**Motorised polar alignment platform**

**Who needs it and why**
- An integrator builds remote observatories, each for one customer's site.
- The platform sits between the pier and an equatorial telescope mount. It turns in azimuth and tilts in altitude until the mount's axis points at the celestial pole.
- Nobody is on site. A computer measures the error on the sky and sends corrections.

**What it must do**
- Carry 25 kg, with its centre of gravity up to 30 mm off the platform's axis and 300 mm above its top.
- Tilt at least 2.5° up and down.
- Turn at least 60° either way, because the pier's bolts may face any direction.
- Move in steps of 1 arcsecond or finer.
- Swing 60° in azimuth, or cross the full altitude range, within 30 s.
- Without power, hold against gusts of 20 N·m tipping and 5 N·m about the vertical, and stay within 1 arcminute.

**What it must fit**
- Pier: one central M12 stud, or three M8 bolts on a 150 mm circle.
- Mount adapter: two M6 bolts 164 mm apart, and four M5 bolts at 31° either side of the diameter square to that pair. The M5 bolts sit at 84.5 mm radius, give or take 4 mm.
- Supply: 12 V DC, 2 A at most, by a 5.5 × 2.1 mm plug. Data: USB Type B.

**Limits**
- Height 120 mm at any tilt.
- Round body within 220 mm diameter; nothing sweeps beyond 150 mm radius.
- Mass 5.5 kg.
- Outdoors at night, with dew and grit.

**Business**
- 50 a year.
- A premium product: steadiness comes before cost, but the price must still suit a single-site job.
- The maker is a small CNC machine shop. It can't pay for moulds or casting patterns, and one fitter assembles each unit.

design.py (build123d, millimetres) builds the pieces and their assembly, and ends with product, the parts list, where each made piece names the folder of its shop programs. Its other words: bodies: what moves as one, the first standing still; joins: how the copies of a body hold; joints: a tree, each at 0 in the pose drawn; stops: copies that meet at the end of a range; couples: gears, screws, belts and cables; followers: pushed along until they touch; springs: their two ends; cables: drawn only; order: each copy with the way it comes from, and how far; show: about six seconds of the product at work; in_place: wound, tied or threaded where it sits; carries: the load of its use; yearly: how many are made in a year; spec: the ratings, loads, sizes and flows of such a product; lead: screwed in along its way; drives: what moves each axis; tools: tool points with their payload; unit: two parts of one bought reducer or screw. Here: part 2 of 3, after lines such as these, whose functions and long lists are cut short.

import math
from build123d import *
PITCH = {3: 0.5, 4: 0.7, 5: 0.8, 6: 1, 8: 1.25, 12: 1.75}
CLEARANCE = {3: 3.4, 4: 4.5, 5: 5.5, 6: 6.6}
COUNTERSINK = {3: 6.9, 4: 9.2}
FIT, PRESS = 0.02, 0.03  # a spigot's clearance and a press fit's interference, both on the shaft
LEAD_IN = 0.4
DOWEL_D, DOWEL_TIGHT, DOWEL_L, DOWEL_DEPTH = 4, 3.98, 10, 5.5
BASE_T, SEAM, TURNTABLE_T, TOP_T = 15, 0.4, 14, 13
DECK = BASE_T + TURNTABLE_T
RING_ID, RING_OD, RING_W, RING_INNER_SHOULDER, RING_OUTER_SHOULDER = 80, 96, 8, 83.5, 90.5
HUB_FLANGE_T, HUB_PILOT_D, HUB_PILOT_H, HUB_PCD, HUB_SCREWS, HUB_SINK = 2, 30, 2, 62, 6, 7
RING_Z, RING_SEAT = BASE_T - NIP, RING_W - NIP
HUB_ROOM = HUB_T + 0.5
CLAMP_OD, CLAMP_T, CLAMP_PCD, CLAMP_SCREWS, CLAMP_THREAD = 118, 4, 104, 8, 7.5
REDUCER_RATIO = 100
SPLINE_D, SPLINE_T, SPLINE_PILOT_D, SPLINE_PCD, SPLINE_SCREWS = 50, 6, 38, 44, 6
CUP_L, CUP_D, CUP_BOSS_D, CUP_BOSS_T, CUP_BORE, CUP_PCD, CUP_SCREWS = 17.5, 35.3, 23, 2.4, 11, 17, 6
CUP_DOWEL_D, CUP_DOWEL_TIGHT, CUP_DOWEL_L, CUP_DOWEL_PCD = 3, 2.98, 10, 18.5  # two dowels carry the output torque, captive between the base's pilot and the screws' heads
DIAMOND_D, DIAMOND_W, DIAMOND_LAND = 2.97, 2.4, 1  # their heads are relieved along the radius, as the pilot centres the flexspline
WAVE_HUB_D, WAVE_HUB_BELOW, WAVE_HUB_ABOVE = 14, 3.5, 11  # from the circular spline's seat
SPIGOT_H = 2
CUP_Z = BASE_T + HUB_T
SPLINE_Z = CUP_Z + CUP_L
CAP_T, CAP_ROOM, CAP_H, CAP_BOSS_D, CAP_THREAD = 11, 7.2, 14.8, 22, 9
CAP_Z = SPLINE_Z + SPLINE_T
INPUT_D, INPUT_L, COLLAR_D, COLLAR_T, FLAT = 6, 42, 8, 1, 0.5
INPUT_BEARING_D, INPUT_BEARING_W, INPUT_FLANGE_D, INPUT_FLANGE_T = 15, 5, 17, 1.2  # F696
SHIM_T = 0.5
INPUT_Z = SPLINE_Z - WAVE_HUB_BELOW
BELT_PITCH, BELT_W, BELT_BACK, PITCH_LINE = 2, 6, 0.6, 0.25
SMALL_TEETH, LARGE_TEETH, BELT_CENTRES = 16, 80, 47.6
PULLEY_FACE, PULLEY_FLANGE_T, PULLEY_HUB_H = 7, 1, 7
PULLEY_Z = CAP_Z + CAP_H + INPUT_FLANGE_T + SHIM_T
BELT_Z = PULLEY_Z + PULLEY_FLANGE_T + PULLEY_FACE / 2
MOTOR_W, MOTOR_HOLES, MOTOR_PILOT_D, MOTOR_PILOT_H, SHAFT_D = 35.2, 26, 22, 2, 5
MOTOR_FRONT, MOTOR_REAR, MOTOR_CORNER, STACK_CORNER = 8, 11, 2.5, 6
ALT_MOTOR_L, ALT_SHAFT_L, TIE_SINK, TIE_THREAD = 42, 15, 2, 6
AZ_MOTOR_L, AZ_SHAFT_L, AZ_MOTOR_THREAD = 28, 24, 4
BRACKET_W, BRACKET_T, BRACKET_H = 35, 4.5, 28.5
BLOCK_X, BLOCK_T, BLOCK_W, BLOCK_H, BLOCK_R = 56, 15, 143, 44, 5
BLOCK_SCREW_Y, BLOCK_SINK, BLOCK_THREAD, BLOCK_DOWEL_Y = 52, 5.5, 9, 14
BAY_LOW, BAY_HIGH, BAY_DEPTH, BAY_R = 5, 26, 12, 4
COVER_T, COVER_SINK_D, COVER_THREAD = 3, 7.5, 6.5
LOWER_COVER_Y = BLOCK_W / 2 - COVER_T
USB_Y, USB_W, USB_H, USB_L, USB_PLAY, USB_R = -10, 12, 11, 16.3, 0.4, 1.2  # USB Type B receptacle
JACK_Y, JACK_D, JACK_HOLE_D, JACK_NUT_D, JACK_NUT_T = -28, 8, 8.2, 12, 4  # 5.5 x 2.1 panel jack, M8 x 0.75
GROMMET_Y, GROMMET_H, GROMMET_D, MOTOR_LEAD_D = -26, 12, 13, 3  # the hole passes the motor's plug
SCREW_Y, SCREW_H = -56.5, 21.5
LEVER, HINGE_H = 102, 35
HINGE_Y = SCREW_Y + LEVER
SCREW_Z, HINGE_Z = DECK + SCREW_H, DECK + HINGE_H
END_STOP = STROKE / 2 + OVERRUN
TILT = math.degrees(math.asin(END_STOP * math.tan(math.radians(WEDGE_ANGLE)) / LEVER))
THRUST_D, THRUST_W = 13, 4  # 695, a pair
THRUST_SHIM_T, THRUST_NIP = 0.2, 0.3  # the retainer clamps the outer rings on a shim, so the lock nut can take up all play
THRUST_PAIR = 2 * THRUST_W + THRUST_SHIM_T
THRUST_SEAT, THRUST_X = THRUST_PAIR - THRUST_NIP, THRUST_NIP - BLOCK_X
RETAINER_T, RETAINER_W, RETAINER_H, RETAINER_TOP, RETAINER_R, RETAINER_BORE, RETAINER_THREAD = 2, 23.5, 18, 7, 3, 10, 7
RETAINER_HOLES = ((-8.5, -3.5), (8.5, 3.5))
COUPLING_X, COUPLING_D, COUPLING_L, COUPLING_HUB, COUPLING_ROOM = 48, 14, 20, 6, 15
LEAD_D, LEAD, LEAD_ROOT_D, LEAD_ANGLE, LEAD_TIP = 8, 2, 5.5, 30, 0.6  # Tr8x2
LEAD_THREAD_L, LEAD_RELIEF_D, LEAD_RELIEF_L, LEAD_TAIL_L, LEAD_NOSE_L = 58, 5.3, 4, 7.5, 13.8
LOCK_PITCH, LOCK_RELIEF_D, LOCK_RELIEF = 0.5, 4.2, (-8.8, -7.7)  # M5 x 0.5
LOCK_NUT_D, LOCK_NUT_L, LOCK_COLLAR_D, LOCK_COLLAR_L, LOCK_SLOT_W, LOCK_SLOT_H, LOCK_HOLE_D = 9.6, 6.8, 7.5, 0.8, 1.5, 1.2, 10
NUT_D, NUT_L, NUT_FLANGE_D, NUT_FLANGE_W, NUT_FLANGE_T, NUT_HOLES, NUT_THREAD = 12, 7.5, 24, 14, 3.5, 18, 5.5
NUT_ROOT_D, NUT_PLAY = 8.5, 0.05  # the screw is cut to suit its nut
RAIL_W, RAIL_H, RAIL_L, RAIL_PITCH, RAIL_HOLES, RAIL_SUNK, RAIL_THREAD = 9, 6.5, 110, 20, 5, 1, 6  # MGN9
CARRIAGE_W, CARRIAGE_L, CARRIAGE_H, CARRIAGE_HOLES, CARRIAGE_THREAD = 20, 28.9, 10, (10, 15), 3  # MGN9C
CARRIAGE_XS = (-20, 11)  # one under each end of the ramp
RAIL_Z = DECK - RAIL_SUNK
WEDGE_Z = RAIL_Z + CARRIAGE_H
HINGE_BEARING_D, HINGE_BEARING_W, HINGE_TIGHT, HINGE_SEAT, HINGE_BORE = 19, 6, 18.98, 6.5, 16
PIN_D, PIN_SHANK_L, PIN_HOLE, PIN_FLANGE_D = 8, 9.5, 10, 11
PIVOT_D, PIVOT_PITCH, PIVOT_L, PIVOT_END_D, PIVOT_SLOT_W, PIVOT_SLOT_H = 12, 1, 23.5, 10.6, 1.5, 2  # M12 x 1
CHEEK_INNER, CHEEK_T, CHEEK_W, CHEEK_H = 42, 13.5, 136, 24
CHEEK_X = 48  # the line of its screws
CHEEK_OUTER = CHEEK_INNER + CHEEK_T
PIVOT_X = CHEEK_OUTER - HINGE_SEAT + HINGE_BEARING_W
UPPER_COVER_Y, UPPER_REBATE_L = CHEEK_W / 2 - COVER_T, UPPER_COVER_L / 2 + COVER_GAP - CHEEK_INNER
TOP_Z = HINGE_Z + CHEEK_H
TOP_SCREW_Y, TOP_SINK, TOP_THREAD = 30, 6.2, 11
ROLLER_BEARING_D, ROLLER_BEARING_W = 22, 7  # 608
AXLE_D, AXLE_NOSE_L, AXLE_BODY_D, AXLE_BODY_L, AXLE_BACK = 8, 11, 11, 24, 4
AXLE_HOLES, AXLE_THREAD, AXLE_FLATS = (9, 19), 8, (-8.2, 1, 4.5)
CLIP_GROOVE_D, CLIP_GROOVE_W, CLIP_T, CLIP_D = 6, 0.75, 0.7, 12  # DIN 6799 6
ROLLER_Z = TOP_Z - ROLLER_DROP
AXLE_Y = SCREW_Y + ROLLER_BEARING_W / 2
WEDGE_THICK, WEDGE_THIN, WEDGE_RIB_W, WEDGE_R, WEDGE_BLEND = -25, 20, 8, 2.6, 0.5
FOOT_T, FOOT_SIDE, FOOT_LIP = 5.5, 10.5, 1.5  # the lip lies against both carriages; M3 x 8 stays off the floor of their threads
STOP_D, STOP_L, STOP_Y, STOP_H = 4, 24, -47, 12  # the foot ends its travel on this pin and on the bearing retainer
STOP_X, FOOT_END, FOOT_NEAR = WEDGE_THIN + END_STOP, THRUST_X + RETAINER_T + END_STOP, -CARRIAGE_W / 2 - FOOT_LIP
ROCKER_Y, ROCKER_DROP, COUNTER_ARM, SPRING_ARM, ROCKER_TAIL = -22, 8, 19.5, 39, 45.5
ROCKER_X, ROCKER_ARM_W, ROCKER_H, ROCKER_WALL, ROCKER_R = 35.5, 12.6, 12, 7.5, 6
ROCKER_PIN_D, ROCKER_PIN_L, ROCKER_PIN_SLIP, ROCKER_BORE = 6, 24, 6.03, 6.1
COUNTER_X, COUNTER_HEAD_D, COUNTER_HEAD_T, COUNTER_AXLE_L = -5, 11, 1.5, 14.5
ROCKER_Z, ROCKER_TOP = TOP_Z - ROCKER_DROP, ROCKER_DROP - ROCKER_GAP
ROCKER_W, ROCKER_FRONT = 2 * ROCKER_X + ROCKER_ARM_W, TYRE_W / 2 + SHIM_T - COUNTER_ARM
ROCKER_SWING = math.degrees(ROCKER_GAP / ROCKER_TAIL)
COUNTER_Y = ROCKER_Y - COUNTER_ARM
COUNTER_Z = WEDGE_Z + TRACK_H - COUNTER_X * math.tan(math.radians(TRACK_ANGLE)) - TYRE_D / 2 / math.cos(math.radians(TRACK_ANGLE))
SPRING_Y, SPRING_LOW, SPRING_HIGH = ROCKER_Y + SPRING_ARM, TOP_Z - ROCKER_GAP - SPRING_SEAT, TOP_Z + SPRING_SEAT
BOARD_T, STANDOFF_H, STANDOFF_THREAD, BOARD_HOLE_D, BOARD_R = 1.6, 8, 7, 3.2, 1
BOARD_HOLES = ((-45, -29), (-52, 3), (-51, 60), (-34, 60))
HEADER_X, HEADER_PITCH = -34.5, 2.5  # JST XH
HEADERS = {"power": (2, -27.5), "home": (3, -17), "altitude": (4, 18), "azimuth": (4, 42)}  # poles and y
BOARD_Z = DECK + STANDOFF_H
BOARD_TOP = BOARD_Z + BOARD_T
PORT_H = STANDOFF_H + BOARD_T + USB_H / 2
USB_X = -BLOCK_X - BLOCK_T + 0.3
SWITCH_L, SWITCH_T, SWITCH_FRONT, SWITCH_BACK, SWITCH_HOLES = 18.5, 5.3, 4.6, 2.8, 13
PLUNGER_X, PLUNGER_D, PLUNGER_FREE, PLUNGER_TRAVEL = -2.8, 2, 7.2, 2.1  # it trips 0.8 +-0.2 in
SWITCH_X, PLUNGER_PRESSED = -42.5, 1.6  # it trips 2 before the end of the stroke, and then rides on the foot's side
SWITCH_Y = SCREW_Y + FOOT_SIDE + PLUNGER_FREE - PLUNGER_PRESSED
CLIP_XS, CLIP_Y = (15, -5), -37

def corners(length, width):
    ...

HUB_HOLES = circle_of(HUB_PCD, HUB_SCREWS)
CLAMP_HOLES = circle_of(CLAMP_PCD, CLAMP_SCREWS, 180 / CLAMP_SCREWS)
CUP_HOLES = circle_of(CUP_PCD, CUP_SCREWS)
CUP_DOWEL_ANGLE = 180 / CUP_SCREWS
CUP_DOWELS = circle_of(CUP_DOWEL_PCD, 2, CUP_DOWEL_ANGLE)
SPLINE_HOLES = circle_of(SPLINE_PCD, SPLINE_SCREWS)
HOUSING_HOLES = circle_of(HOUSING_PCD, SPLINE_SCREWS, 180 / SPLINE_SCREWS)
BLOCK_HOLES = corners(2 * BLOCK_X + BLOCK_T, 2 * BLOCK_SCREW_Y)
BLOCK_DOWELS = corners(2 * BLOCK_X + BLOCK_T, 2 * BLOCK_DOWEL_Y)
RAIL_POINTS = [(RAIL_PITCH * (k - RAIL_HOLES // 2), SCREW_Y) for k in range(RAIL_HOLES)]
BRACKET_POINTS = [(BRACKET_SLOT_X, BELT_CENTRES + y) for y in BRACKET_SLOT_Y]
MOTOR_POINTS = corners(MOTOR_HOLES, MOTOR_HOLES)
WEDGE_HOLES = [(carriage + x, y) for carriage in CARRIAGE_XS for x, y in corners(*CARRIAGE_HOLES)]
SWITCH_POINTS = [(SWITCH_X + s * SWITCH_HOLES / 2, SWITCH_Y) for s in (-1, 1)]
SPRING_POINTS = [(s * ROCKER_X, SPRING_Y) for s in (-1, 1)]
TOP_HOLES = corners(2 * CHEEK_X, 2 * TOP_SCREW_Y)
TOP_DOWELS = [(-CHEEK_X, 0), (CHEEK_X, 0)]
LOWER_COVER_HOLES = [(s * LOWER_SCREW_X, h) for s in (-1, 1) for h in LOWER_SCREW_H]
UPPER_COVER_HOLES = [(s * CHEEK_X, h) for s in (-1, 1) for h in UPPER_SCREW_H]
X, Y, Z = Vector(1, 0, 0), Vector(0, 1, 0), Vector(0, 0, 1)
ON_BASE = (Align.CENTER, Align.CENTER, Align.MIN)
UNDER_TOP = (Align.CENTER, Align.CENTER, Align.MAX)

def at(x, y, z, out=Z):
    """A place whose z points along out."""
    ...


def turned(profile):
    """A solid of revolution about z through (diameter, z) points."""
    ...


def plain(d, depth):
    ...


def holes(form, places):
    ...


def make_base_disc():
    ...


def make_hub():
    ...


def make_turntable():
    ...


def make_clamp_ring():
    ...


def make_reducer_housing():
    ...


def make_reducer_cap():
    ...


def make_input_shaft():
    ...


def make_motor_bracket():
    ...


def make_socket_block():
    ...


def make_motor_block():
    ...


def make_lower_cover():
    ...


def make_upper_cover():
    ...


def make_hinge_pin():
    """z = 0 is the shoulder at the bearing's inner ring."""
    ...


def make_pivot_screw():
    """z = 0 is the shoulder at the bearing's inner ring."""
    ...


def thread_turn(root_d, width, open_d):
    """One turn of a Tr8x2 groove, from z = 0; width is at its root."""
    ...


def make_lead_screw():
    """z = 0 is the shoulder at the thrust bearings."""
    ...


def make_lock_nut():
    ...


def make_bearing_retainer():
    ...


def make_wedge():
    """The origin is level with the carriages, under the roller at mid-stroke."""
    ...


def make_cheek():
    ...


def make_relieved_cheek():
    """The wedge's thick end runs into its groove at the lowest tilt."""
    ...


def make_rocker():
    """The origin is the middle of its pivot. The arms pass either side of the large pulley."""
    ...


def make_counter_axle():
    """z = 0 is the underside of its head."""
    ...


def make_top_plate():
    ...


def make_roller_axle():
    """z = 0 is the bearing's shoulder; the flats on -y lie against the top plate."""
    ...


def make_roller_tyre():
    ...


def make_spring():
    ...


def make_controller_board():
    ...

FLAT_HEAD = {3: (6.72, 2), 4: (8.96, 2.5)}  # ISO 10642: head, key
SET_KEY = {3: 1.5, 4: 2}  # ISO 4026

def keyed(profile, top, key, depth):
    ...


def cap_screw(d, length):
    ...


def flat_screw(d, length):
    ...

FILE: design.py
def set_screw(d, length):
    c = d / 8
    return keyed([(0, -length), (d - 2 * c, -length), (d, c - length), (d, 0), (0, 0)], 0, SET_KEY[d], d / 2)


def dowel(d, length):
    c = d / 10
    return turned([(0, 0), (d - 2 * c, 0), (d, c), (d, length - c), (d - 2 * c, length), (0, length)])


def make_flexspline_dowel():
    """A diamond pin. z = 0 is the top of its shank, and its lands look along y."""
    c, d, head, shank = CUP_DOWEL_D / 10, CUP_DOWEL_D, CUP_BOSS_T, CUP_BOSS_T - CUP_DOWEL_L
    half = [(DIAMOND_LAND / 2, -DIAMOND_D / 2), (DIAMOND_W / 2, 0), (DIAMOND_LAND / 2, DIAMOND_D / 2)]
    with BuildPart() as part:
        add(turned([(0, shank), (d - 2 * c, shank), (d, shank + c), (d, 0), (DIAMOND_D, 0), (DIAMOND_D, head - c), (DIAMOND_D - 2 * c, head), (0, head)]))
        with BuildSketch():
            Circle(d)
            Polygon(*half, *[(-x, -y) for x, y in half], align=None, mode=Mode.SUBTRACT)
        extrude(amount=head, mode=Mode.SUBTRACT)
    return part.part


def thin_nut(d, across, height):
    with BuildPart() as part:
        with BuildSketch():
            RegularPolygon(across / 2, 6, major_radius=False)
        extrude(amount=height)
        add(turned([(d, 0), (across, 0), (across + 3, 0.9), (across + 3, height - 0.9), (across, height), (d, height)]), mode=Mode.INTERSECT)
    return part.part


def ring(bore, outside, width):
    return turned([(bore, 0), (outside, 0), (outside, width), (bore, width)])


def bearing_ring(seat_d, race_d, width, c=0.2):
    """Chamfered on the side of its seat."""
    edge = seat_d + math.copysign(2 * c, race_d - seat_d)
    return turned([(race_d, 0), (edge, 0), (seat_d, c), (seat_d, width - c), (edge, width), (race_d, width)])


def make_e_clip():
    with BuildPart() as part:
        with BuildSketch():
            Circle(CLIP_D / 2)
            Circle(CLIP_GROOVE_D / 2, mode=Mode.SUBTRACT)
            Rectangle(CLIP_D, 5.3, align=(Align.MIN, Align.CENTER), mode=Mode.SUBTRACT)
        extrude(amount=CLIP_T)
    return part.part


def make_standoff():
    with BuildPart() as part:
        with BuildSketch():
            RegularPolygon(2.5, 6, major_radius=False)
        extrude(amount=STANDOFF_H)
        Cylinder(1.5, 6, align=UNDER_TOP)
        holes(plain(3, 6), [at(0, 0, STANDOFF_H)])
    return part.part


# ---- Bought: bearings and guide
RACE_D = (RING_INNER_SHOULDER + RING_OUTER_SHOULDER) / 2


def race(play):
    return [(RACE_D + play, 0), (RACE_D + play, 2), (RACE_D + 4 + play, RING_W / 2), (RACE_D + play, RING_W - 2), (RACE_D + play, RING_W)]


def make_slewing_inner():
    return turned([(RING_ID, 0.5), (RING_ID + 1, 0), *race(-0.1), (RING_ID + 1, RING_W), (RING_ID, RING_W - 0.5)])


def make_slewing_outer():
    return turned([(RING_OD, 0.5), (RING_OD - 1, 0), *race(0.1), (RING_OD - 1, RING_W), (RING_OD, RING_W - 0.5)])


def make_input_bearing_outer():
    return turned([(9.2, 0), (INPUT_FLANGE_D, 0), (INPUT_FLANGE_D, INPUT_FLANGE_T), (INPUT_BEARING_D, INPUT_FLANGE_T), (INPUT_BEARING_D, INPUT_BEARING_W), (9.2, INPUT_BEARING_W)])


def rail_section(play):
    with BuildSketch() as sketch:
        Rectangle(RAIL_W + 2 * play, RAIL_H + play, align=(Align.CENTER, Align.MIN))
        with Locations((-RAIL_W / 2 - play, 4.5), (RAIL_W / 2 + play, 4.5)):
            Circle(0.9, mode=Mode.SUBTRACT)
    return sketch.sketch


def make_rail():
    with BuildPart() as part:
        with BuildSketch(Plane.YZ):
            add(rail_section(0))
        extrude(amount=RAIL_L / 2, both=True)
        holes(turned([(0, 0), (6, 0), (6, -3.5), (3.5, -3.5), (3.5, -RAIL_H), (0, -RAIL_H)]), [at(x, 0, RAIL_H) for x, _ in RAIL_POINTS])
    return part.part


def make_carriage():
    with BuildPart() as part:
        with Locations((0, 0, CARRIAGE_H)):
            Box(CARRIAGE_L - 10, CARRIAGE_W, CARRIAGE_H - 2, align=UNDER_TOP)
        with Locations((0, 0, CARRIAGE_H - 0.3)):
            Box(CARRIAGE_L, CARRIAGE_W - 0.6, CARRIAGE_H - 2.3, align=UNDER_TOP)
        with BuildSketch(Plane.YZ):
            add(rail_section(0.03))
        extrude(amount=CARRIAGE_L, both=True, mode=Mode.SUBTRACT)
        holes(plain(3, CARRIAGE_THREAD), [at(x, y, CARRIAGE_H) for x, y in corners(*CARRIAGE_HOLES)])
    return part.part


# ---- Bought: drives ----
def stepper(length, rear, through):
    """The flange is z = 0, and the leads leave on -x. through: the frame takes long screws from behind."""
    with BuildPart() as part:
        for top, depth, corner in ((0, MOTOR_FRONT, MOTOR_CORNER), (-MOTOR_FRONT, length - MOTOR_FRONT - rear, STACK_CORNER), (rear - length, rear, MOTOR_CORNER)):
            with BuildSketch(Plane.XY.offset(top)) as section:
                Rectangle(MOTOR_W, MOTOR_W)
                chamfer(section.vertices(), corner)
            extrude(amount=-depth)
        chamfer(part.faces().sort_by(Axis.Z)[0].edges(), 0.5)
        Cylinder(MOTOR_PILOT_D / 2, MOTOR_PILOT_H, align=ON_BASE)
        add(rotor_form(length, MOTOR_PILOT_H, 0.1), mode=Mode.SUBTRACT)
        holes(plain(3.2, length) if through else plain(3, AZ_MOTOR_THREAD), [at(x, y, 0) for x, y in MOTOR_POINTS])
        if through:
            holes(plain(5.8, TIE_SINK), [at(x, y, -length, -Z) for x, y in MOTOR_POINTS])
    return part.part


def rotor_form(length, shaft, play):
    d, drum, low, high = SHAFT_D + play, 18 + 3 * play, MOTOR_FRONT - length - play, play - MOTOR_FRONT
    return turned([(0, 2 - length - play), (d, 2 - length - play), (d, low), (drum, low), (drum, high), (d, high), (d, shaft), (0, shaft)])


def stepper_rotor(length, shaft):
    with BuildPart() as part:
        add(rotor_form(length, shaft, 0))
        with Locations((0, SHAFT_D / 2 - FLAT, MOTOR_PILOT_H + 1)):
            Box(SHAFT_D, FLAT, shaft, align=(Align.CENTER, Align.MIN, Align.MIN), mode=Mode.SUBTRACT)
    return part.part


def make_flexspline():
    inside, top = CUP_D - 0.8, CUP_L + SPLINE_T
    with BuildPart() as part:
        add(turned([(CUP_BORE, 0), (CUP_BOSS_D, 0), (CUP_BOSS_D, 1.2), (CUP_D, 1.2), (CUP_D, CUP_L), (CUP_D + 0.7, CUP_L), (CUP_D + 0.7, top - 0.5), (inside, top - 0.5), (inside, 1.6), (CUP_BOSS_D, 1.6), (CUP_BOSS_D, CUP_BOSS_T), (CUP_BORE, CUP_BOSS_T)]))
        holes(plain(CLEARANCE[4], CUP_BOSS_T), [at(x, y, CUP_BOSS_T) for x, y in CUP_HOLES])
        holes(plain(CUP_DOWEL_D, CUP_BOSS_T), [at(x, y, CUP_BOSS_T) for x, y in CUP_DOWELS])
    return part.part


def make_circular_spline():
    bore = CUP_D + 0.8
    with BuildPart() as part:
        add(turned([(bore, -SPIGOT_H), (SPLINE_PILOT_D - FIT, -SPIGOT_H), (SPLINE_PILOT_D - FIT, 0), (SPLINE_D - FIT, 0), (SPLINE_D - FIT, SPLINE_T), (bore, SPLINE_T)]))
        holes(plain(3.5, SPLINE_T), [at(x, y, SPLINE_T) for x, y in SPLINE_HOLES])
    return part.part


WAVE_SCREW_H = (SPLINE_T + WAVE_HUB_ABOVE) / 2


def make_wave_generator():
    d, top = CUP_D - 0.9, SPLINE_T - 0.5
    with BuildPart() as part:
        add(turned([(INPUT_D, -WAVE_HUB_BELOW), (WAVE_HUB_D, -WAVE_HUB_BELOW), (WAVE_HUB_D, 0), (d, 0), (d, top), (d - 2, top), (d - 2, top - 1), (d - 8, top - 1), (d - 8, top), (WAVE_HUB_D, top), (WAVE_HUB_D, WAVE_HUB_ABOVE), (INPUT_D, WAVE_HUB_ABOVE)]))
        holes(plain(3, WAVE_HUB_D / 2), [at(WAVE_HUB_D / 2, 0, WAVE_SCREW_H, X)])
    return part.part


def tip_radius(teeth):
    return teeth * BELT_PITCH / (2 * math.pi) - PITCH_LINE


PULLEY_H = PULLEY_FACE + 2 * PULLEY_FLANGE_T
PULLEY_SCREW_H = PULLEY_H + PULLEY_HUB_H / 2


def pulley(teeth, bore, flange, hub, screw):
    with BuildPart() as part:
        with BuildSketch(Plane.XY.offset(PULLEY_FLANGE_T)):
            Circle(tip_radius(teeth))
            with PolarLocations(tip_radius(teeth) - 0.2, teeth):
                Circle(0.55, mode=Mode.SUBTRACT)
        extrude(amount=PULLEY_FACE)
        with Locations((0, 0, 0), (0, 0, PULLEY_H - PULLEY_FLANGE_T)):
            Cylinder(flange / 2, PULLEY_FLANGE_T, align=ON_BASE)
        with Locations((0, 0, PULLEY_H)):
            Cylinder(hub / 2, PULLEY_HUB_H, align=ON_BASE)
        holes(plain(bore, PULLEY_H + PULLEY_HUB_H), [at(0, 0, 0, -Z)])
        holes(plain(screw, hub / 2), [at(hub / 2, 0, PULLEY_SCREW_H, X)])
    return part.part


def belt_side(more):
    large, small = tip_radius(LARGE_TEETH) + more, tip_radius(SMALL_TEETH) + more
    rise = (large - small) / BELT_CENTRES
    run = math.sqrt(1 - rise**2)
    with BuildSketch() as sketch:
        Circle(large)
        with Locations((0, BELT_CENTRES)):
            Circle(small)
        Polygon((-large * run, large * rise), (large * run, large * rise), (small * run, BELT_CENTRES + small * rise), (-small * run, BELT_CENTRES + small * rise), align=None)
    return sketch.sketch


def make_belt():
    with BuildPart() as part:
        with BuildSketch():
            add(belt_side(BELT_BACK))
            add(belt_side(0), mode=Mode.SUBTRACT)
        extrude(amount=BELT_W / 2, both=True)
    return part.part


def make_lead_nut():
    c, d, bore = LEAD_IN, NUT_D - FIT, LEAD_D - LEAD
    with BuildPart() as part:
        add(turned([(bore, -NUT_FLANGE_T), (NUT_FLANGE_D, -NUT_FLANGE_T), (NUT_FLANGE_D, 0), (d, 0), (d, NUT_L - c), (d - 2 * c, NUT_L), (bore, NUT_L)]))
        groove = thread_turn(NUT_ROOT_D, LEAD_TIP + NUT_PLAY, bore - 0.4)
        for turn in range(-3, 4):
            add(Pos(0, 0, (turn + 0.5) * LEAD) * groove, mode=Mode.SUBTRACT)
        Box(NUT_FLANGE_W, 2 * NUT_FLANGE_D, 4 * NUT_L, mode=Mode.INTERSECT)
        holes(plain(CLEARANCE[3], NUT_FLANGE_T), [at(0, s * NUT_HOLES / 2, 0) for s in (-1, 1)])
    return part.part


COUPLING_SCREWS = (COUPLING_HUB / 2, COUPLING_L - COUPLING_HUB / 2)


def make_coupling():
    """Between its hubs the bore is relieved, and slits from four sides let it bend."""
    with BuildPart() as part:
        add(ring(SHAFT_D, COUPLING_D, COUPLING_L))
        chamfer(part.edges().filter_by(GeomType.CIRCLE), LEAD_IN)
        holes(plain(SHAFT_D + 1, COUPLING_L - 2 * COUPLING_HUB), [at(0, 0, COUPLING_L - COUPLING_HUB)])
        with Locations(*[Rot(0, 0, turn) * Pos(-2, 0, COUPLING_L / 2 + 2 * k - 3) for k, turn in enumerate((0, 180, 90, 270))]):
            Box(COUPLING_D, COUPLING_D, 0.5, align=(Align.MIN, Align.CENTER, Align.CENTER), mode=Mode.SUBTRACT)
        holes(plain(3, COUPLING_D / 2), [at(0, COUPLING_D / 2, z, Y) for z in COUPLING_SCREWS])
    return part.part


# ---- Bought: electrics ----
JACK_WALL = BLOCK_T - BAY_DEPTH
JACK_NOSE = JACK_WALL + JACK_NUT_T + 1


def make_jack():
    """z = 0 is the shoulder behind the panel."""
    with BuildPart() as part:
        add(turned([(0, -10), (10, -10), (10, 0), (JACK_D, 0), (JACK_D, JACK_NOSE), (6.3, JACK_NOSE), (5.7, JACK_NOSE - 0.4), (5.7, -3), (2, -3), (2, JACK_NOSE - 2), (1, JACK_NOSE - 1.5), (0, JACK_NOSE - 1.5)]))
        with Locations((-2.5, 0, -10), (2.5, 0, -10)):
            Box(0.5, 2.5, 4, align=UNDER_TOP)
    return part.part


def make_jack_nut():
    with BuildPart() as part:
        with BuildSketch():
            Circle(JACK_NUT_D / 2)
            Circle(JACK_D / 2, mode=Mode.SUBTRACT)
            with PolarLocations(JACK_NUT_D / 2, 36):
                Rectangle(0.5, 0.5, rotation=45, mode=Mode.SUBTRACT)
        extrude(amount=JACK_NUT_T)
    return part.part


def make_usb_socket():
    """The mouth is x = 0."""
    with BuildPart() as part:
        Box(USB_L, USB_W, USB_H, align=(Align.MIN, Align.CENTER, Align.MIN))
        fillet(part.edges().filter_by(Axis.X), 0.5)
        with BuildSketch(Plane.YZ):
            with Locations((0, USB_H / 2)):
                mouth = Rectangle(8.45, 7.8)
            chamfer(mouth.vertices().group_by(Axis.Y)[-1], 1.4)
            with Locations((0, USB_H / 2)):
                Rectangle(5.6, 3.2, mode=Mode.SUBTRACT)
        extrude(amount=8.9, mode=Mode.SUBTRACT)
    return part.part


HEADER_H, HEADER_FLOOR, PLUG_H = 7, 2, 7.8


def header(poles):
    """The row of pins runs along y; the plug's rib enters the slot."""
    row = (poles - 1) * HEADER_PITCH
    with BuildPart() as part:
        Box(5.75, row + 4.9, HEADER_H, align=ON_BASE)
        with Locations((0, 0, HEADER_FLOOR)):
            Box(4.15, row + 3.3, HEADER_H, align=ON_BASE, mode=Mode.SUBTRACT)
        with Locations((2.5, 0, HEADER_FLOOR + 1)):
            Box(2, 1.3, HEADER_H, align=ON_BASE, mode=Mode.SUBTRACT)
    return part.part


def plug(poles):
    row = (poles - 1) * HEADER_PITCH
    with BuildPart() as part:
        Box(4.19, row + 3.3, PLUG_H, align=ON_BASE)
        with Locations((2.3, 0, 1.5)):
            Box(1, 1.1, PLUG_H - 1.5, align=ON_BASE)
    return part.part


def make_switch():
    """It lies on z = 0, with its holes on y = 0 and its plunger toward -y."""
    stem, collar = PLUNGER_D + 0.1, PLUNGER_D + 1.1
    with BuildPart() as part:
        with Locations((0, -SWITCH_FRONT, 0)):
            Box(SWITCH_L, SWITCH_FRONT + SWITCH_BACK, SWITCH_T, align=(Align.CENTER, Align.MIN, Align.MIN))
        holes(plain(3.2, SWITCH_T), [at(s * SWITCH_HOLES / 2, 0, SWITCH_T) for s in (-1, 1)])
        holes(turned([(0, 0), (stem, 0), (stem, -1), (collar, -1), (collar, -2 - PLUNGER_TRAVEL), (0, -2 - PLUNGER_TRAVEL)]), [at(PLUNGER_X, -SWITCH_FRONT, SWITCH_T / 2, -Y)])
    return part.part


def make_plunger():
    """z = 0 is the switch's front."""
    neck = PLUNGER_FREE - SWITCH_FRONT - PLUNGER_D / 2
    with BuildPart() as part:
        add(turned([(0, -2), (PLUNGER_D + 1, -2), (PLUNGER_D + 1, -1), (PLUNGER_D, -1), (PLUNGER_D, neck), (0, neck)]))
        with Locations((0, 0, neck)):
            Sphere(PLUNGER_D / 2, arc_size1=0, align=ON_BASE)
    return part.part


def make_grommet():
    rib, flange = GROMMET_D + 0.4, GROMMET_D + 3
    return turned([(MOTOR_LEAD_D, -6), (GROMMET_D - 1, -6), (rib, -5), (GROMMET_D, -4), (rib, -3), (GROMMET_D, -2), (GROMMET_D, 0), (flange, 0), (flange, 1), (flange - 1, 1.5), (MOTOR_LEAD_D, 1.5)])


def make_cable_clip():
    with BuildPart() as part:
        Box(10, 12, 1, align=ON_BASE)
        with BuildSketch(Plane.YZ):
            with Locations((0, 3.2)):
                RectangleRounded(8.6, 6, 2)
                RectangleRounded(6.6, 4, 1, mode=Mode.SUBTRACT)
            with Locations((0, 6)):
                Rectangle(1.5, 3, mode=Mode.SUBTRACT)
        extrude(amount=3, both=True)
    return part.part


# ---- Places that follow from the sizes ----
OUTER_X = BLOCK_X + BLOCK_T
AZ_FLANGE_Z = DECK + BRACKET_H
SWITCH_Z = DECK + STANDOFF_H
PLUNGER_AT = (SWITCH_X + PLUNGER_X, SWITCH_Y - SWITCH_FRONT, SWITCH_Z + SWITCH_T / 2)
COVER_RECESS = (COVER_SINK_D - FLAT_HEAD[3][0]) / 2
RECESS = {d: (COUNTERSINK[d] - FLAT_HEAD[d][0]) / 2 for d in FLAT_HEAD}
INPUT_BEARING_Z = (CAP_Z + CAP_ROOM - INPUT_FLANGE_T, CAP_Z + CAP_H + INPUT_FLANGE_T)
PLUG_TOP = BOARD_TOP + HEADER_FLOOR + PLUG_H
SIDES = (-1, 1)

if __name__ == "__main__":
    m3x8, m4x10, m4x12, m5x16 = cap_screw(3, 8), cap_screw(4, 10), cap_screw(4, 12), cap_screw(5, 16)
    m3x6, m3x10, m3x25, m3x45, m6x16 = cap_screw(3, 6), cap_screw(3, 10), cap_screw(3, 25), cap_screw(3, 45), cap_screw(6, 16)
    flat3x8, flat3x10, flat4x10 = flat_screw(3, 8), flat_screw(3, 10), flat_screw(4, 10)
    set3x4, set4x4, set4x6 = set_screw(3, 4), set_screw(4, 4), set_screw(4, 6)
    locating_pin, cup_dowel, rocker_pin, washer = dowel(DOWEL_D, DOWEL_L), make_flexspline_dowel(), dowel(ROCKER_PIN_D, ROCKER_PIN_L), ring(4.3, 9, 0.8)
    input_inner, input_outer = bearing_ring(INPUT_D, 8.9, INPUT_BEARING_W), make_input_bearing_outer()
    thrust_inner, thrust_outer = bearing_ring(SHAFT_D, 7.6, THRUST_W), bearing_ring(THRUST_D, 8, THRUST_W)
    hinge_inner, hinge_outer = bearing_ring(PIN_D, 11.5, HINGE_BEARING_W), bearing_ring(HINGE_BEARING_D, 12.1, HINGE_BEARING_W)
    roller_inner, roller_outer = bearing_ring(AXLE_D, 12.5, ROLLER_BEARING_W), bearing_ring(ROLLER_BEARING_D, 13.1, ROLLER_BEARING_W)
    lower_cover, upper_cover, tyre, spring = make_lower_cover(), make_upper_cover(), make_roller_tyre(), make_spring()
    carriage, standoff, clip = make_carriage(), make_standoff(), make_cable_clip()
    motor_header, motor_plug = header(4), plug(4)
    on_screw = lambda x, out=X: at(x, SCREW_Y, SCREW_Z, out)
    on_roller = lambda y: at(0, y, ROLLER_Z, Y)
    on_counter = lambda y: at(COUNTER_X, y, COUNTER_Z, Y)
    on_hinge = lambda x, out: at(x, HINGE_Y, HINGE_Z, out)
    on_input = lambda z: Location((0, 0, z), (0, 0, 90))
    on_board = lambda name, up=0: Pos(HEADER_X, HEADERS[name][1], BOARD_TOP + up)
    input_seats = [at(0, 0, z, out) for z, out in zip(INPUT_BEARING_Z, (Z, -Z))]
    thrust_seats = [on_screw(THRUST_X - depth) for depth in (THRUST_PAIR, THRUST_W)]
    hinge_seats = [on_hinge(s * PIVOT_X, -s * X) for s in SIDES]
    roller_seats = [on_roller(AXLE_Y - ROLLER_BEARING_W), on_counter(COUNTER_Y - ROLLER_BEARING_W / 2)]
    assembly = Compound(children=[
        Pos(0, 0, 0) * make_base_disc(),  # Base disc-1
        Pos(0, 0, BASE_T) * make_hub(),  # Hub-1
        *[at(x, y, HUB_SINK, -Z) * m5x16 for x, y in HUB_HOLES],  # Hub screw
        Pos(0, 0, RING_Z) * make_slewing_inner(),  # Azimuth bearing inner-1
        Pos(0, 0, CUP_Z) * make_flexspline(),  # Flexspline-1
        *[at(x, y, CUP_Z + CUP_BOSS_T) * m4x10 for x, y in CUP_HOLES],  # Flexspline screw
        *[Location((x, y, CUP_Z), (0, 0, CUP_DOWEL_ANGLE)) * cup_dowel for x, y in CUP_DOWELS],  # Flexspline dowel
        Pos(0, 0, BASE_T) * make_turntable(),  # Turntable-1
        Pos(0, 0, RING_Z) * make_slewing_outer(),  # Azimuth bearing outer-1
        at(0, 0, RING_Z, -Z) * make_clamp_ring(),  # Clamp ring-1
        *[at(x, y, RING_Z - CLAMP_T + RECESS[4], -Z) * flat4x10 for x, y in CLAMP_HOLES],  # Clamp screw
        Pos(0, 0, DECK) * make_reducer_housing(),  # Reducer housing-1
        *[at(x, y, BASE_T + HUB_ROOM + RECESS[3], -Z) * flat3x10 for x, y in HOUSING_HOLES],  # Housing screw
        Pos(0, 0, SPLINE_Z) * make_circular_spline(),  # Circular spline-1
        Pos(0, 0, CAP_Z) * make_reducer_cap(),  # Reducer cap-1
        *[at(x, y, CAP_Z + CAP_T) * m3x25 for x, y in SPLINE_HOLES],  # Cap screw
        on_input(SPLINE_Z) * make_wave_generator(),  # Wave generator-1
        at(0, INPUT_D / 2 - FLAT + 4, SPLINE_Z + WAVE_SCREW_H, Y) * set3x4,  # Wave generator screw-1
        on_input(INPUT_Z) * make_input_shaft(),  # Input shaft-1
        *[place * input_inner for place in input_seats],  # Input bearing inner
        *[place * input_outer for place in input_seats],  # Input bearing outer
        Pos(0, 0, PULLEY_Z - SHIM_T) * ring(INPUT_D, COLLAR_D, SHIM_T),  # Shim-1
        on_input(PULLEY_Z) * pulley(LARGE_TEETH, INPUT_D, 55, 18, 4),  # Large pulley-1
        at(0, INPUT_D / 2 - FLAT + 6, PULLEY_Z + PULLEY_SCREW_H, Y) * set4x6,  # Large pulley screw-1
        Pos(0, 0, BELT_Z) * make_belt(),  # Belt-1
        Pos(0, BELT_CENTRES, DECK) * make_motor_bracket(),  # Motor bracket-1
        *[at(x, y, DECK + BRACKET_T) * washer for x, y in BRACKET_POINTS],  # Bracket washer
        *[at(x, y, DECK + BRACKET_T + 0.8) * m4x12 for x, y in BRACKET_POINTS],  # Bracket screw
        Pos(0, BELT_CENTRES, AZ_FLANGE_Z) * stepper(AZ_MOTOR_L, MOTOR_FRONT, False),  # Azimuth motor-1
        Pos(0, BELT_CENTRES, AZ_FLANGE_Z) * stepper_rotor(AZ_MOTOR_L, AZ_SHAFT_L),  # Azimuth rotor-1
        *[at(x, BELT_CENTRES + y, AZ_FLANGE_Z + BRACKET_T) * m3x8 for x, y in MOTOR_POINTS],  # Azimuth motor screw
        Location((0, BELT_CENTRES, PULLEY_Z), (0, 0, 90)) * pulley(SMALL_TEETH, SHAFT_D, 13, 13, 3),  # Small pulley-1
        at(0, BELT_CENTRES + SHAFT_D / 2 - FLAT + 4, PULLEY_Z + PULLEY_SCREW_H, Y) * set3x4,  # Small pulley screw-1
        Pos(-BLOCK_X, 0, DECK) * make_socket_block(),  # Socket block-1
        Pos(BLOCK_X, 0, DECK) * make_motor_block(),  # Motor block-1
        *[at(x, y, DECK - DOWEL_DEPTH) * locating_pin for x, y in BLOCK_DOWELS],  # Block dowel
        *[at(x, y, BASE_T + BLOCK_SINK, -Z) * m5x16 for x, y in BLOCK_HOLES],  # Block screw
        *[Location((0, s * LOWER_COVER_Y, DECK), (90, 90 + s * 90, 0)) * lower_cover for s in SIDES],  # Lower cover
        *[at(x, s * (BLOCK_W / 2 - COVER_RECESS), DECK + h, s * Y) * flat3x8 for s in SIDES for x, h in LOWER_COVER_HOLES],  # Lower cover screw
        on_hinge(-PIVOT_X, -X) * make_hinge_pin(),  # Hinge pin-1
        on_hinge(PIVOT_X, X) * make_pivot_screw(),  # Pivot screw-1
        on_hinge(OUTER_X, X) * thin_nut(PIVOT_D, 18, 6),  # Pivot nut-1
        *[place * hinge_inner for place in hinge_seats],  # Hinge bearing inner
        *[place * hinge_outer for place in hinge_seats],  # Hinge bearing outer
        at(STOP_X, STOP_Y, DECK + STOP_H, X) * dowel(STOP_D, STOP_L),  # Stop pin-1
        Pos(0, SCREW_Y, RAIL_Z) * make_rail(),  # Rail-1
        *[at(x, y, RAIL_Z + 3) * m3x8 for x, y in RAIL_POINTS],  # Rail screw
        *[Pos(x, SCREW_Y, RAIL_Z) * carriage for x in CARRIAGE_XS],  # Carriage

        Pos(0, SCREW_Y, WEDGE_Z) * make_wedge(),  # Wedge-1
        *[at(x, SCREW_Y + y, WEDGE_Z + FOOT_T) * m3x8 for x, y in WEDGE_HOLES],  # Wedge screw
        on_screw(WEDGE_THIN, -X) * make_lead_nut(),  # Lead nut-1
        *[at(WEDGE_THIN + NUT_FLANGE_T, SCREW_Y, SCREW_Z + s * NUT_HOLES / 2, X) * m3x8 for s in SIDES],  # Nut screw
        on_screw(THRUST_X) * make_lead_screw(),  # Lead screw-1
        *[place * thrust_inner for place in thrust_seats],  # Thrust bearing inner
        *[place * thrust_outer for place in thrust_seats],  # Thrust bearing outer
        on_screw(THRUST_X - THRUST_W, -X) * ring(RETAINER_BORE, THRUST_D - 0.1, THRUST_SHIM_T),  # Thrust shim-1
        on_screw(THRUST_X - THRUST_PAIR, -X) * make_lock_nut(),  # Lock nut-1
        on_screw(THRUST_X) * make_bearing_retainer(),  # Bearing retainer-1
        *[at(THRUST_X + RETAINER_T, SCREW_Y + y, SCREW_Z + z, X) * m3x8 for y, z in RETAINER_HOLES],  # Retainer screw
        on_screw(COUPLING_X) * make_coupling(),  # Coupling-1
        *[at(COUPLING_X + x, SCREW_Y, SCREW_Z + SHAFT_D / 2 - FLAT + 4) * set3x4 for x in COUPLING_SCREWS],  # Coupling screw
        Plane((OUTER_X, SCREW_Y, SCREW_Z), x_dir=-Y, z_dir=-X).location * stepper(ALT_MOTOR_L, MOTOR_REAR, True),  # Altitude motor-1
        Plane((OUTER_X, SCREW_Y, SCREW_Z), x_dir=-Y, z_dir=-X).location * stepper_rotor(ALT_MOTOR_L, ALT_SHAFT_L),  # Altitude rotor-1
        *[at(OUTER_X + ALT_MOTOR_L - TIE_SINK, SCREW_Y + y, SCREW_Z + z, X) * m3x45 for y, z in MOTOR_POINTS],  # Altitude motor screw
        Pos(-CHEEK_INNER, 0, HINGE_Z) * make_relieved_cheek(),  # Relieved cheek-1
        Pos(CHEEK_INNER, 0, HINGE_Z) * make_cheek(),  # Cheek-1
        Pos(0, ROCKER_Y, ROCKER_Z) * make_rocker(),  # Rocker-1
        *[at(s * CHEEK_OUTER, ROCKER_Y, ROCKER_Z, -s * X) * rocker_pin for s in SIDES],  # Rocker pin
        *[at(s * CHEEK_X, ROCKER_Y, ROCKER_Z + ROCKER_PIN_D / 2 + 4) * set4x4 for s in SIDES],  # Rocker pin screw
        on_counter(COUNTER_Y - ROLLER_BEARING_W / 2) * make_counter_axle(),  # Counter axle-1
        on_counter(COUNTER_Y + ROLLER_BEARING_W / 2) * ring(AXLE_D, 12, SHIM_T),  # Counter shim-1
        at(COUNTER_X, ROCKER_Y + ROCKER_FRONT + ROCKER_WALL / 2, COUNTER_Z - AXLE_D / 2 - 4, -Z) * set4x4,  # Counter axle screw-1
        *[Pos(x, y, SPRING_LOW) * spring for x, y in SPRING_POINTS],  # Spring
        *[at(x, y, TOP_Z - DOWEL_DEPTH) * locating_pin for x, y in TOP_DOWELS],  # Top dowel
        Pos(0, 0, TOP_Z) * make_top_plate(),  # Top plate-1
        *[at(x, y, TOP_Z + TOP_T - TOP_SINK) * m6x16 for x, y in TOP_HOLES],  # Top screw
        *[Location((0, s * UPPER_COVER_Y, HINGE_Z), (90, 90 + s * 90, 0)) * upper_cover for s in SIDES],  # Upper cover
        *[at(x, s * (CHEEK_W / 2 - COVER_RECESS), HINGE_Z + h, s * Y) * flat3x8 for s in SIDES for x, h in UPPER_COVER_HOLES],  # Upper cover screw
        on_roller(AXLE_Y) * make_roller_axle(),  # Roller axle-1
        *[at(0, AXLE_Y + y, ROLLER_Z - AXLE_BACK, -Z) * m4x12 for y in AXLE_HOLES],  # Axle screw
        *[place * roller_inner for place in roller_seats],  # Roller bearing inner
        *[place * roller_outer for place in roller_seats],  # Roller bearing outer
        *[place * tyre for place in (on_roller(SCREW_Y), on_counter(COUNTER_Y))],  # Roller tyre
        on_roller(AXLE_Y - ROLLER_BEARING_W - CLIP_T) * make_e_clip(),  # Roller clip-1
        *[at(x, y, DECK) * standoff for x, y in (*BOARD_HOLES, *SWITCH_POINTS)],  # Standoff
        Pos(0, 0, BOARD_Z) * make_controller_board(),  # Controller board-1
        *[at(x, y, BOARD_TOP) * m3x6 for x, y in BOARD_HOLES],  # Board screw
        Pos(USB_X, USB_Y, BOARD_TOP) * make_usb_socket(),  # USB socket-1
        on_board("power") * header(2),  # Power header-1
        on_board("home") * header(3),  # Home header-1
        *[on_board(name) * motor_header for name in ("altitude", "azimuth")],  # Motor header
        on_board("power", HEADER_FLOOR) * plug(2),  # Power plug-1
        on_board("home", HEADER_FLOOR) * plug(3),  # Home plug-1
        *[on_board(name, HEADER_FLOOR) * motor_plug for name in ("altitude", "azimuth")],  # Motor plug
        at(JACK_WALL - OUTER_X, JACK_Y, DECK + PORT_H, -X) * make_jack(),  # Power jack-1
        at(-OUTER_X, JACK_Y, DECK + PORT_H, -X) * make_jack_nut(),  # Jack nut-1
        Pos(SWITCH_X, SWITCH_Y, SWITCH_Z) * make_switch(),  # Home switch-1
        at(*PLUNGER_AT, -Y) * make_plunger(),  # Home plunger-1
        *[at(x, y, SWITCH_Z + SWITCH_T) * m3x10 for x, y in SWITCH_POINTS],  # Switch screw
        at(OUTER_X, GROMMET_Y, DECK + GROMMET_H, X) * make_grommet(),  # Grommet-1
        *[Pos(x, CLIP_Y, DECK) * clip for x in CLIP_XS],  # Cable clip
    ])


def copies(name, count, first=1):
    return [f"{name}-{k}" for k in range(first, first + count)]


def made(name, material="aluminium 6061-T6", finish="#3a3a3c anodised aluminium", **more):
    return {name: {"folder": name.lower().replace(" ", "_"), "material": material, "finish": finish, **more}}


def bought(what, *names, **more):
    return {name: {"bought": what, **more} for name in names}


def thread(d, start, end, male=False, pitch=None):
    return {"male": male, "d": d, "pitch": pitch or PITCH[d], "from": list(start), "to": list(end)}


def put(*names, way=Z, travel=30, **more):
    return {"put": [n for name in names for n in ([name] if isinstance(name, str) else name)], "from": list(way), "travel": travel, **more}


def group(name, first, *steps):
    return {"group": name, "steps": [{"put": [first] if isinstance(first, str) else first}, *steps]}


STAINLESS = dict(material="stainless steel 303", finish="stainless steel")
BRONZE = dict(material="phosphor bronze", finish="bronze")
HARD = dict(material="stainless steel 420", finish="stainless steel")
STEEL = dict(material="bearing steel 100Cr6", finish="steel")
SHIM = dict(material="spring steel", finish="steel", grams=0.1)
PLUG = dict(material="PA6", finish="white plastic", grams=0.5)
REDUCER = "strain wave reducer component set, size 14, 100:1, 7.8 N m"
AZ_MOTOR = "NEMA 14 stepper motor 35 x 28, 0.9 deg, 0.11 N m, 0.5 A"
ALT_MOTOR = "NEMA 14 stepper motor 35 x 42, 0.9 deg, 0.18 N m, 1 A, through-bolt frame"
SLEWING = "crossed roller bearing RA8008, 80 x 96 x 8"
FLANGED = "flanged ball bearing F696-2Z, 6 x 15 x 5"
GUIDE = "miniature linear guide MGN9C, two carriages, rail 110 long"
SWITCH = "sealed long-stroke microswitch 18.5 x 5.3 with leads, pin plunger, 30 V 0.1 A"
JACK = "DC panel jack 5.5 x 2.1 with knurled nut, M8 x 0.75, 24 V 5 A"
DOWN = -Z
CLIP_Z = DECK + 3.2


def lead(d, finish, *way):
    return {"d": d, "finish": finish, "through": [["turret", list(p), list(Vector(v).normalized())] for p, v in way]}


def into(name, pole=0):
    return (HEADER_X, HEADERS[name][1] + pole * HEADER_PITCH, PLUG_TOP), DOWN


PIVOT_THREAD = thread(PIVOT_D, (0, 0, 0), (0, 0, PIVOT_L), True, PIVOT_PITCH)
PIVOT_HOLE = thread(PIVOT_D, (0, HINGE_Y, HINGE_H), (BLOCK_T, HINGE_Y, HINGE_H), pitch=PIVOT_PITCH)

product = {
    "name": "Motorised platform",
    "yearly": 50,
    "pieces": {
        **made("Base disc"), **made("Turntable"), **made("Top plate"), **made("Socket block"), **made("Motor block", threads=[PIVOT_HOLE]),
        **made("Cheek"), **made("Relieved cheek"), **made("Lower cover"), **made("Upper cover"),
        **made("Hub"), **made("Clamp ring"), **made("Reducer housing"), **made("Reducer cap"), **made("Motor bracket"), **made("Rocker"),
        **made("Input shaft", **STAINLESS), **made("Roller axle", **STAINLESS), **made("Counter axle", **STAINLESS),
        **made("Lead screw", **STAINLESS, threads=[thread(SHAFT_D, (0, 0, -LEAD_NOSE_L), (0, 0, LOCK_RELIEF[0]), True, LOCK_PITCH)]),
        **made("Lock nut", **STAINLESS, threads=[thread(SHAFT_D, (0, 0, 0), (0, 0, LOCK_NUT_L), pitch=LOCK_PITCH)]),
        **made("Hinge pin", **STAINLESS), **made("Pivot screw", **STAINLESS, threads=[PIVOT_THREAD]),
        **made("Bearing retainer", "stainless steel 304", "stainless steel"),
        **made("Spring", "stainless steel 304", "stainless steel"),
        **made("Wedge", **HARD), **made("Roller tyre", **HARD),  # dew drips on both through the top plate's window
        **made("Controller board", "FR4", "green plastic"),
        **bought(SLEWING, "Azimuth bearing inner", "Azimuth bearing outer", **STEEL, grams=55),
        **bought(REDUCER, "Flexspline", **STEEL, grams=14), **bought(REDUCER, "Circular spline", **STEEL, grams=42),
        **bought(REDUCER, "Wave generator", **STEEL, grams=34, threads=[thread(3, (WAVE_HUB_D / 2, 0, WAVE_SCREW_H), (INPUT_D / 2, 0, WAVE_SCREW_H))]),
        **bought(FLANGED, "Input bearing inner", **STEEL, grams=1.2), **bought(FLANGED, "Input bearing outer", **STEEL, grams=3.1),
        **bought("flanged lead nut Tr8x2 with flats, body 12", "Lead nut", **BRONZE, grams=12),
        **bought("BEARING 695", "Thrust bearing inner", "Thrust bearing outer"),
        **bought("BEARING 698", "Hinge bearing inner", "Hinge bearing outer"),
        **bought("BEARING 608", "Roller bearing inner", "Roller bearing outer", finish="stainless steel"),  # the sealed stainless kind
        **bought("GT2 timing pulley, 80 teeth, bore 6", "Large pulley", material="aluminium 6061-T6", finish="aluminium", grams=52, threads=[thread(4, (9, 0, PULLEY_SCREW_H), (INPUT_D / 2, 0, PULLEY_SCREW_H))]),
        **bought("GT2 timing pulley, 16 teeth, bore 5", "Small pulley", material="aluminium 6061-T6", finish="aluminium", grams=4, threads=[thread(3, (6.5, 0, PULLEY_SCREW_H), (SHAFT_D / 2, 0, PULLEY_SCREW_H))]),
        **bought("GT2 timing belt 200 x 6, closed", "Belt", material="rubber CR", finish="black rubber", grams=2),
        **bought(AZ_MOTOR, "Azimuth motor", material="mild steel S235", finish="#3a3a3c paint", grams=105, threads=[thread(3, (x, y, 0), (x, y, -AZ_MOTOR_THREAD)) for x, y in MOTOR_POINTS]),
        **bought(AZ_MOTOR, "Azimuth rotor", material="steel C45", finish="steel", grams=25),
        **bought(ALT_MOTOR, "Altitude motor", material="mild steel S235", finish="#3a3a3c paint", grams=175),
        **bought(ALT_MOTOR, "Altitude rotor", material="steel C45", finish="steel", grams=45),
        **bought("flexible slit coupling 5 x 5, 14 x 20, 0.5 N m", "Coupling", material="aluminium 6061-T6", finish="aluminium", grams=7, threads=[thread(3, (0, COUPLING_D / 2, z), (0, SHAFT_D / 2, z)) for z in COUPLING_SCREWS]),
        **bought(GUIDE, "Rail", material="stainless steel 420", finish="steel", grams=42),
        **bought(GUIDE, "Carriage", material="stainless steel 420", finish="steel", grams=16, threads=[thread(3, (x, y, CARRIAGE_H), (x, y, CARRIAGE_H - CARRIAGE_THREAD)) for x, y in corners(*CARRIAGE_HOLES)]),
        **bought("shim ring 6 x 8 x 0.5", "Shim", **SHIM), **bought("shim ring 8 x 12 x 0.5", "Counter shim", **SHIM), **bought("shim ring 10 x 13 x 0.2", "Thrust shim", **SHIM),
        **bought("hexagon standoff M3 x 8, male and female", "Standoff", material="brass C360", finish="brass", grams=1.5, threads=[thread(3, (0, 0, 0), (0, 0, -6), True), thread(3, (0, 0, STANDOFF_H), (0, 0, STANDOFF_H - 6))]),
        **bought("USB Type B socket, right angle, 30 V 1 A", "USB socket", material="brass C260", finish="nickel", grams=3),
        **bought("JST XH header, 2 poles, 3 A", "Power header", **PLUG), **bought("JST XH plug, 2 poles, 3 A", "Power plug", **PLUG),
        **bought("JST XH header, 3 poles, 3 A", "Home header", **PLUG), **bought("JST XH plug, 3 poles, 3 A", "Home plug", **PLUG),
        **bought("JST XH header, 4 poles, 3 A", "Motor header", **PLUG), **bought("JST XH plug, 4 poles, 3 A", "Motor plug", **PLUG),
        **bought(JACK, "Power jack", material="brass C360", finish="nickel", grams=5, threads=[thread(JACK_D, (0, 0, 0), (0, 0, JACK_NOSE), True, 0.75)]),
        **bought("knurled nut M8 x 0.75 for a panel jack", "Jack nut", material="brass C360", finish="nickel", grams=1, threads=[thread(JACK_D, (0, 0, 0), (0, 0, JACK_NUT_T), pitch=0.75)]),
        **bought(SWITCH, "Home switch", material="PBT-GF30", finish="black plastic", grams=1.5), **bought(SWITCH, "Home plunger", material="acetal (POM)", finish="red plastic", grams=0.1),
        **bought("slit push-in grommet for a 13 mm hole, grips a 3 mm lead", "Grommet", material="rubber EPDM", finish="black rubber", grams=1.2),
        **bought("self-adhesive cable clip 10 x 12", "Cable clip", material="PA6", finish="black plastic", grams=0.3),
        **bought("ISO4762 M3x10", "Switch screw"), **bought("ISO4762 M3x6", "Board screw"), **bought("ISO4762 M3x25", "Cap screw"), **bought("ISO4762 M3x45", "Altitude motor screw"),
        **bought("ISO4762 M3x8", "Azimuth motor screw", "Rail screw", "Wedge screw", "Nut screw", "Retainer screw"),
        **bought("ISO4762 M4x10", "Flexspline screw"), **bought("ISO4762 M4x12", "Bracket screw", "Axle screw"),
        **bought("ISO4762 M5x16", "Hub screw", "Block screw"), **bought("ISO4762 M6x16", "Top screw", finish="stainless steel"),
        **bought("ISO10642 M3x8", "Lower cover screw", "Upper cover screw", finish="#77777a steel"), **bought("ISO10642 M3x10", "Housing screw"), **bought("ISO10642 M4x10", "Clamp screw"),
        **bought("ISO4026 M3x4", "Wave generator screw", "Small pulley screw", "Coupling screw"), **bought("ISO4026 M4x6", "Large pulley screw"), **bought("ISO4026 M4x4", "Rocker pin screw", "Counter axle screw"),
        **bought("diamond locating pin 3 x 10, hardened, press-fit shank", "Flexspline dowel", **STEEL, grams=0.5),
        **bought("ISO2338 4x10", "Block dowel", "Top dowel"), **bought("ISO2338 4x24", "Stop pin"), **bought("ISO2338 6x24", "Rocker pin"),
        **bought("ISO4035 M12x1", "Pivot nut", finish="stainless steel"), **bought("ISO7089 M4", "Bracket washer"), **bought("DIN6799 6", "Roller clip"),
    },
    "bodies": {
        "base": ["Base disc-1", "Hub-1", "Azimuth bearing inner-1", "Flexspline-1", *copies("Hub screw", HUB_SCREWS), *copies("Flexspline screw", CUP_SCREWS), *copies("Flexspline dowel", 2)],
        "turret": ["Turntable-1", "Azimuth bearing outer-1", "Clamp ring-1", *copies("Clamp screw", CLAMP_SCREWS), "Reducer housing-1", *copies("Housing screw", SPLINE_SCREWS),
                   "Circular spline-1", "Reducer cap-1", *copies("Cap screw", SPLINE_SCREWS), *copies("Input bearing outer", 2), "Belt-1",
                   "Motor bracket-1", *copies("Bracket washer", 2), *copies("Bracket screw", 2), "Azimuth motor-1", *copies("Azimuth motor screw", 4),
                   "Socket block-1", "Motor block-1", *copies("Block dowel", 4), *copies("Block screw", 4), *copies("Lower cover", 2), *copies("Lower cover screw", 8),
                   "Hinge pin-1", "Pivot screw-1", "Pivot nut-1", *copies("Hinge bearing inner", 2), "Stop pin-1", "Rail-1", *copies("Rail screw", RAIL_HOLES),
                   *copies("Thrust bearing outer", 2), "Thrust shim-1", "Bearing retainer-1", *copies("Retainer screw", 2), "Altitude motor-1", *copies("Altitude motor screw", 4),
                   *copies("Standoff", 6), "Controller board-1", *copies("Board screw", 4), "USB socket-1", "Power header-1", "Home header-1", *copies("Motor header", 2),
                   "Power plug-1", "Home plug-1", *copies("Motor plug", 2), "Power jack-1", "Jack nut-1", "Home switch-1", *copies("Switch screw", 2), "Grommet-1", *copies("Cable clip", 2)],
        "reducer input": ["Input shaft-1", "Wave generator-1", "Wave generator screw-1", *copies("Input bearing inner", 2), "Shim-1", "Large pulley-1", "Large pulley screw-1"],
        "azimuth rotor": ["Azimuth rotor-1", "Small pulley-1", "Small pulley screw-1"],
        "lead screw": ["Lead screw-1", *copies("Thrust bearing inner", 2), "Lock nut-1", "Coupling-1", *copies("Coupling screw", 2), "Altitude rotor-1"],
        "wedge": ["Wedge-1", *copies("Carriage", 2), *copies("Wedge screw", 8), "Lead nut-1", *copies("Nut screw", 2)],
        "table": ["Top plate-1", "Relieved cheek-1", "Cheek-1", *copies("Hinge bearing outer", 2), *copies("Rocker pin", 2), *copies("Rocker pin screw", 2), *copies("Top dowel", 2), *copies("Top screw", 4),
                  *copies("Upper cover", 2), *copies("Upper cover screw", 8), "Roller axle-1", *copies("Axle screw", 2), "Roller bearing inner-1", "Roller clip-1"],
        "roller": ["Roller tyre-1", "Roller bearing outer-1"],
        "rocker": ["Rocker-1", "Counter axle-1", "Counter axle screw-1", "Counter shim-1", "Roller bearing inner-2", *copies("Spring", 2)],
        "counter roller": ["Roller tyre-2", "Roller bearing outer-2"],
        "plunger": ["Home plunger-1"],
    },
    # Set screws, the lock nut, the retainer's screws and the screws of flexspline and wedge also take medium thread locker
    "joins": [
        ["Hinge pin-1", "Socket block-1", "press"], ["Stop pin-1", "Motor block-1", "press"],
        *[[f"{piece}-{k}", cheek, "press"] for piece in ("Hinge bearing outer", "Top dowel") for k, cheek in ((1, "Relieved cheek-1"), (2, "Cheek-1"))],
        *[[pin, "Turntable-1", "press"] for pin in copies("Block dowel", 4)], *[[pin, "Hub-1", "press"] for pin in copies("Flexspline dowel", 2)],
        *[[f"Roller bearing outer-{k}", f"Roller tyre-{k}", "glue"] for k in (1, 2)], ["Grommet-1", "Motor block-1", "press"],
        *[[socket, "Controller board-1", "solder"] for socket in ("USB socket-1", "Power header-1", "Home header-1", *copies("Motor header", 2))],
        # The plugs are held by their contacts and the friction lock of their headers
        *[[f"{name} plug-{k}", f"{name} header-{k}", "press"] for name, k in (("Power", 1), ("Home", 1), ("Motor", 1), ("Motor", 2))],
        *[[clip, "Turntable-1", "glue"] for clip in copies("Cable clip", 2)],
    ],
    "joints": [
        {"name": "azimuth", "type": "hinge", "on": "base", "moves": "turret", "at": [0, 0, BASE_T + RING_W / 2], "axis": [0, 0, 1]},
        {"name": "altitude", "type": "hinge", "on": "turret", "moves": "table", "at": [0, HINGE_Y, HINGE_Z], "axis": [-1, 0, 0], "range": [-TILT, TILT]},
        {"name": "wedge", "type": "slide", "on": "turret", "moves": "wedge", "at": [0, SCREW_Y, WEDGE_Z], "axis": [1, 0, 0], "range": [-END_STOP, END_STOP]},
        {"name": "lead screw", "type": "hinge", "on": "turret", "moves": "lead screw", "at": [-BLOCK_X, SCREW_Y, SCREW_Z], "axis": [1, 0, 0]},
        {"name": "roller", "type": "hinge", "on": "table", "moves": "roller", "at": [0, SCREW_Y, ROLLER_Z], "axis": [0, 1, 0]},
        {"name": "rocker", "type": "hinge", "on": "table", "moves": "rocker", "at": [0, ROCKER_Y, ROCKER_Z], "axis": [-1, 0, 0], "range": [-ROCKER_SWING, ROCKER_SWING]},
        {"name": "counter roller", "type": "hinge", "on": "rocker", "moves": "counter roller", "at": [COUNTER_X, COUNTER_Y, COUNTER_Z], "axis": [0, 1, 0]},
        {"name": "reducer input", "type": "hinge", "on": "turret", "moves": "reducer input", "at": [0, 0, CAP_Z + CAP_T], "axis": [0, 0, 1]},
        {"name": "azimuth rotor", "type": "hinge", "on": "turret", "moves": "azimuth rotor", "at": [0, BELT_CENTRES, AZ_FLANGE_Z], "axis": [0, 0, 1]},
        {"name": "home", "type": "slide", "on": "turret", "moves": "plunger", "at": list(PLUNGER_AT), "axis": [0, 1, 0], "range": [0, PLUNGER_TRAVEL]},
    ],
    "stops": [
        {"joint": "wedge", "at": -END_STOP, "between": ["Wedge-1", "Bearing retainer-1"]},
        {"joint": "wedge", "at": END_STOP, "between": ["Wedge-1", "Stop pin-1"]},
    ],
    "couples": [
        {"follows": "reducer input", "drive": "azimuth", "ratio": REDUCER_RATIO, "between": ["Wave generator-1", "Flexspline-1"], "unit": True},
        {"follows": "azimuth rotor", "drive": "reducer input", "ratio": LARGE_TEETH / SMALL_TEETH, "between": ["Small pulley-1", "Large pulley-1"], "belt": "Belt-1"},
        {"follows": "lead screw", "drive": "wedge", "ratio": -360 / LEAD, "between": ["Lead screw-1", "Lead nut-1"]},
        {"follows": "roller", "drive": "wedge", "between": ["Roller tyre-1", "Wedge-1"], "friction": True},
        {"follows": "counter roller", "drive": "wedge", "between": ["Roller tyre-2", "Wedge-1"], "friction": True},
    ],
    "followers": [
        {"joint": "altitude", "between": ["Roller tyre-1", "Wedge-1"], "toward": -1},
        {"joint": "rocker", "between": ["Roller tyre-2", "Wedge-1"], "toward": 1},
        {"joint": "home", "between": ["Home plunger-1", "Wedge-1"], "toward": -1},
    ],
    # Azimuth: the driver is set to 0.4 A, so the motor gives 0.088 N m; through 500:1 at 63% that is the reducer's peak of 28 N m.
    # Wedge: 0.12 N m running and 0.18 N m at most, through a screw of 35% efficiency; 25 kg over the roller asks 70 N, and the two rollers' pinch cancels along the screw.
    "drives": [
        {"joint": "azimuth", "by": ["Azimuth motor-1", "Azimuth rotor-1"], "rated": 7.8, "peak": 28, "speed": 3.6, "brake": False},
        {"joint": "wedge", "by": ["Altitude motor-1", "Altitude rotor-1"], "rated": 130, "peak": 195, "speed": 6, "brake": False},
    ],
    "tools": [{"on": "Top plate-1", "at": [0, 0, TOP_Z + TOP_T], "payload_kg": 25}],
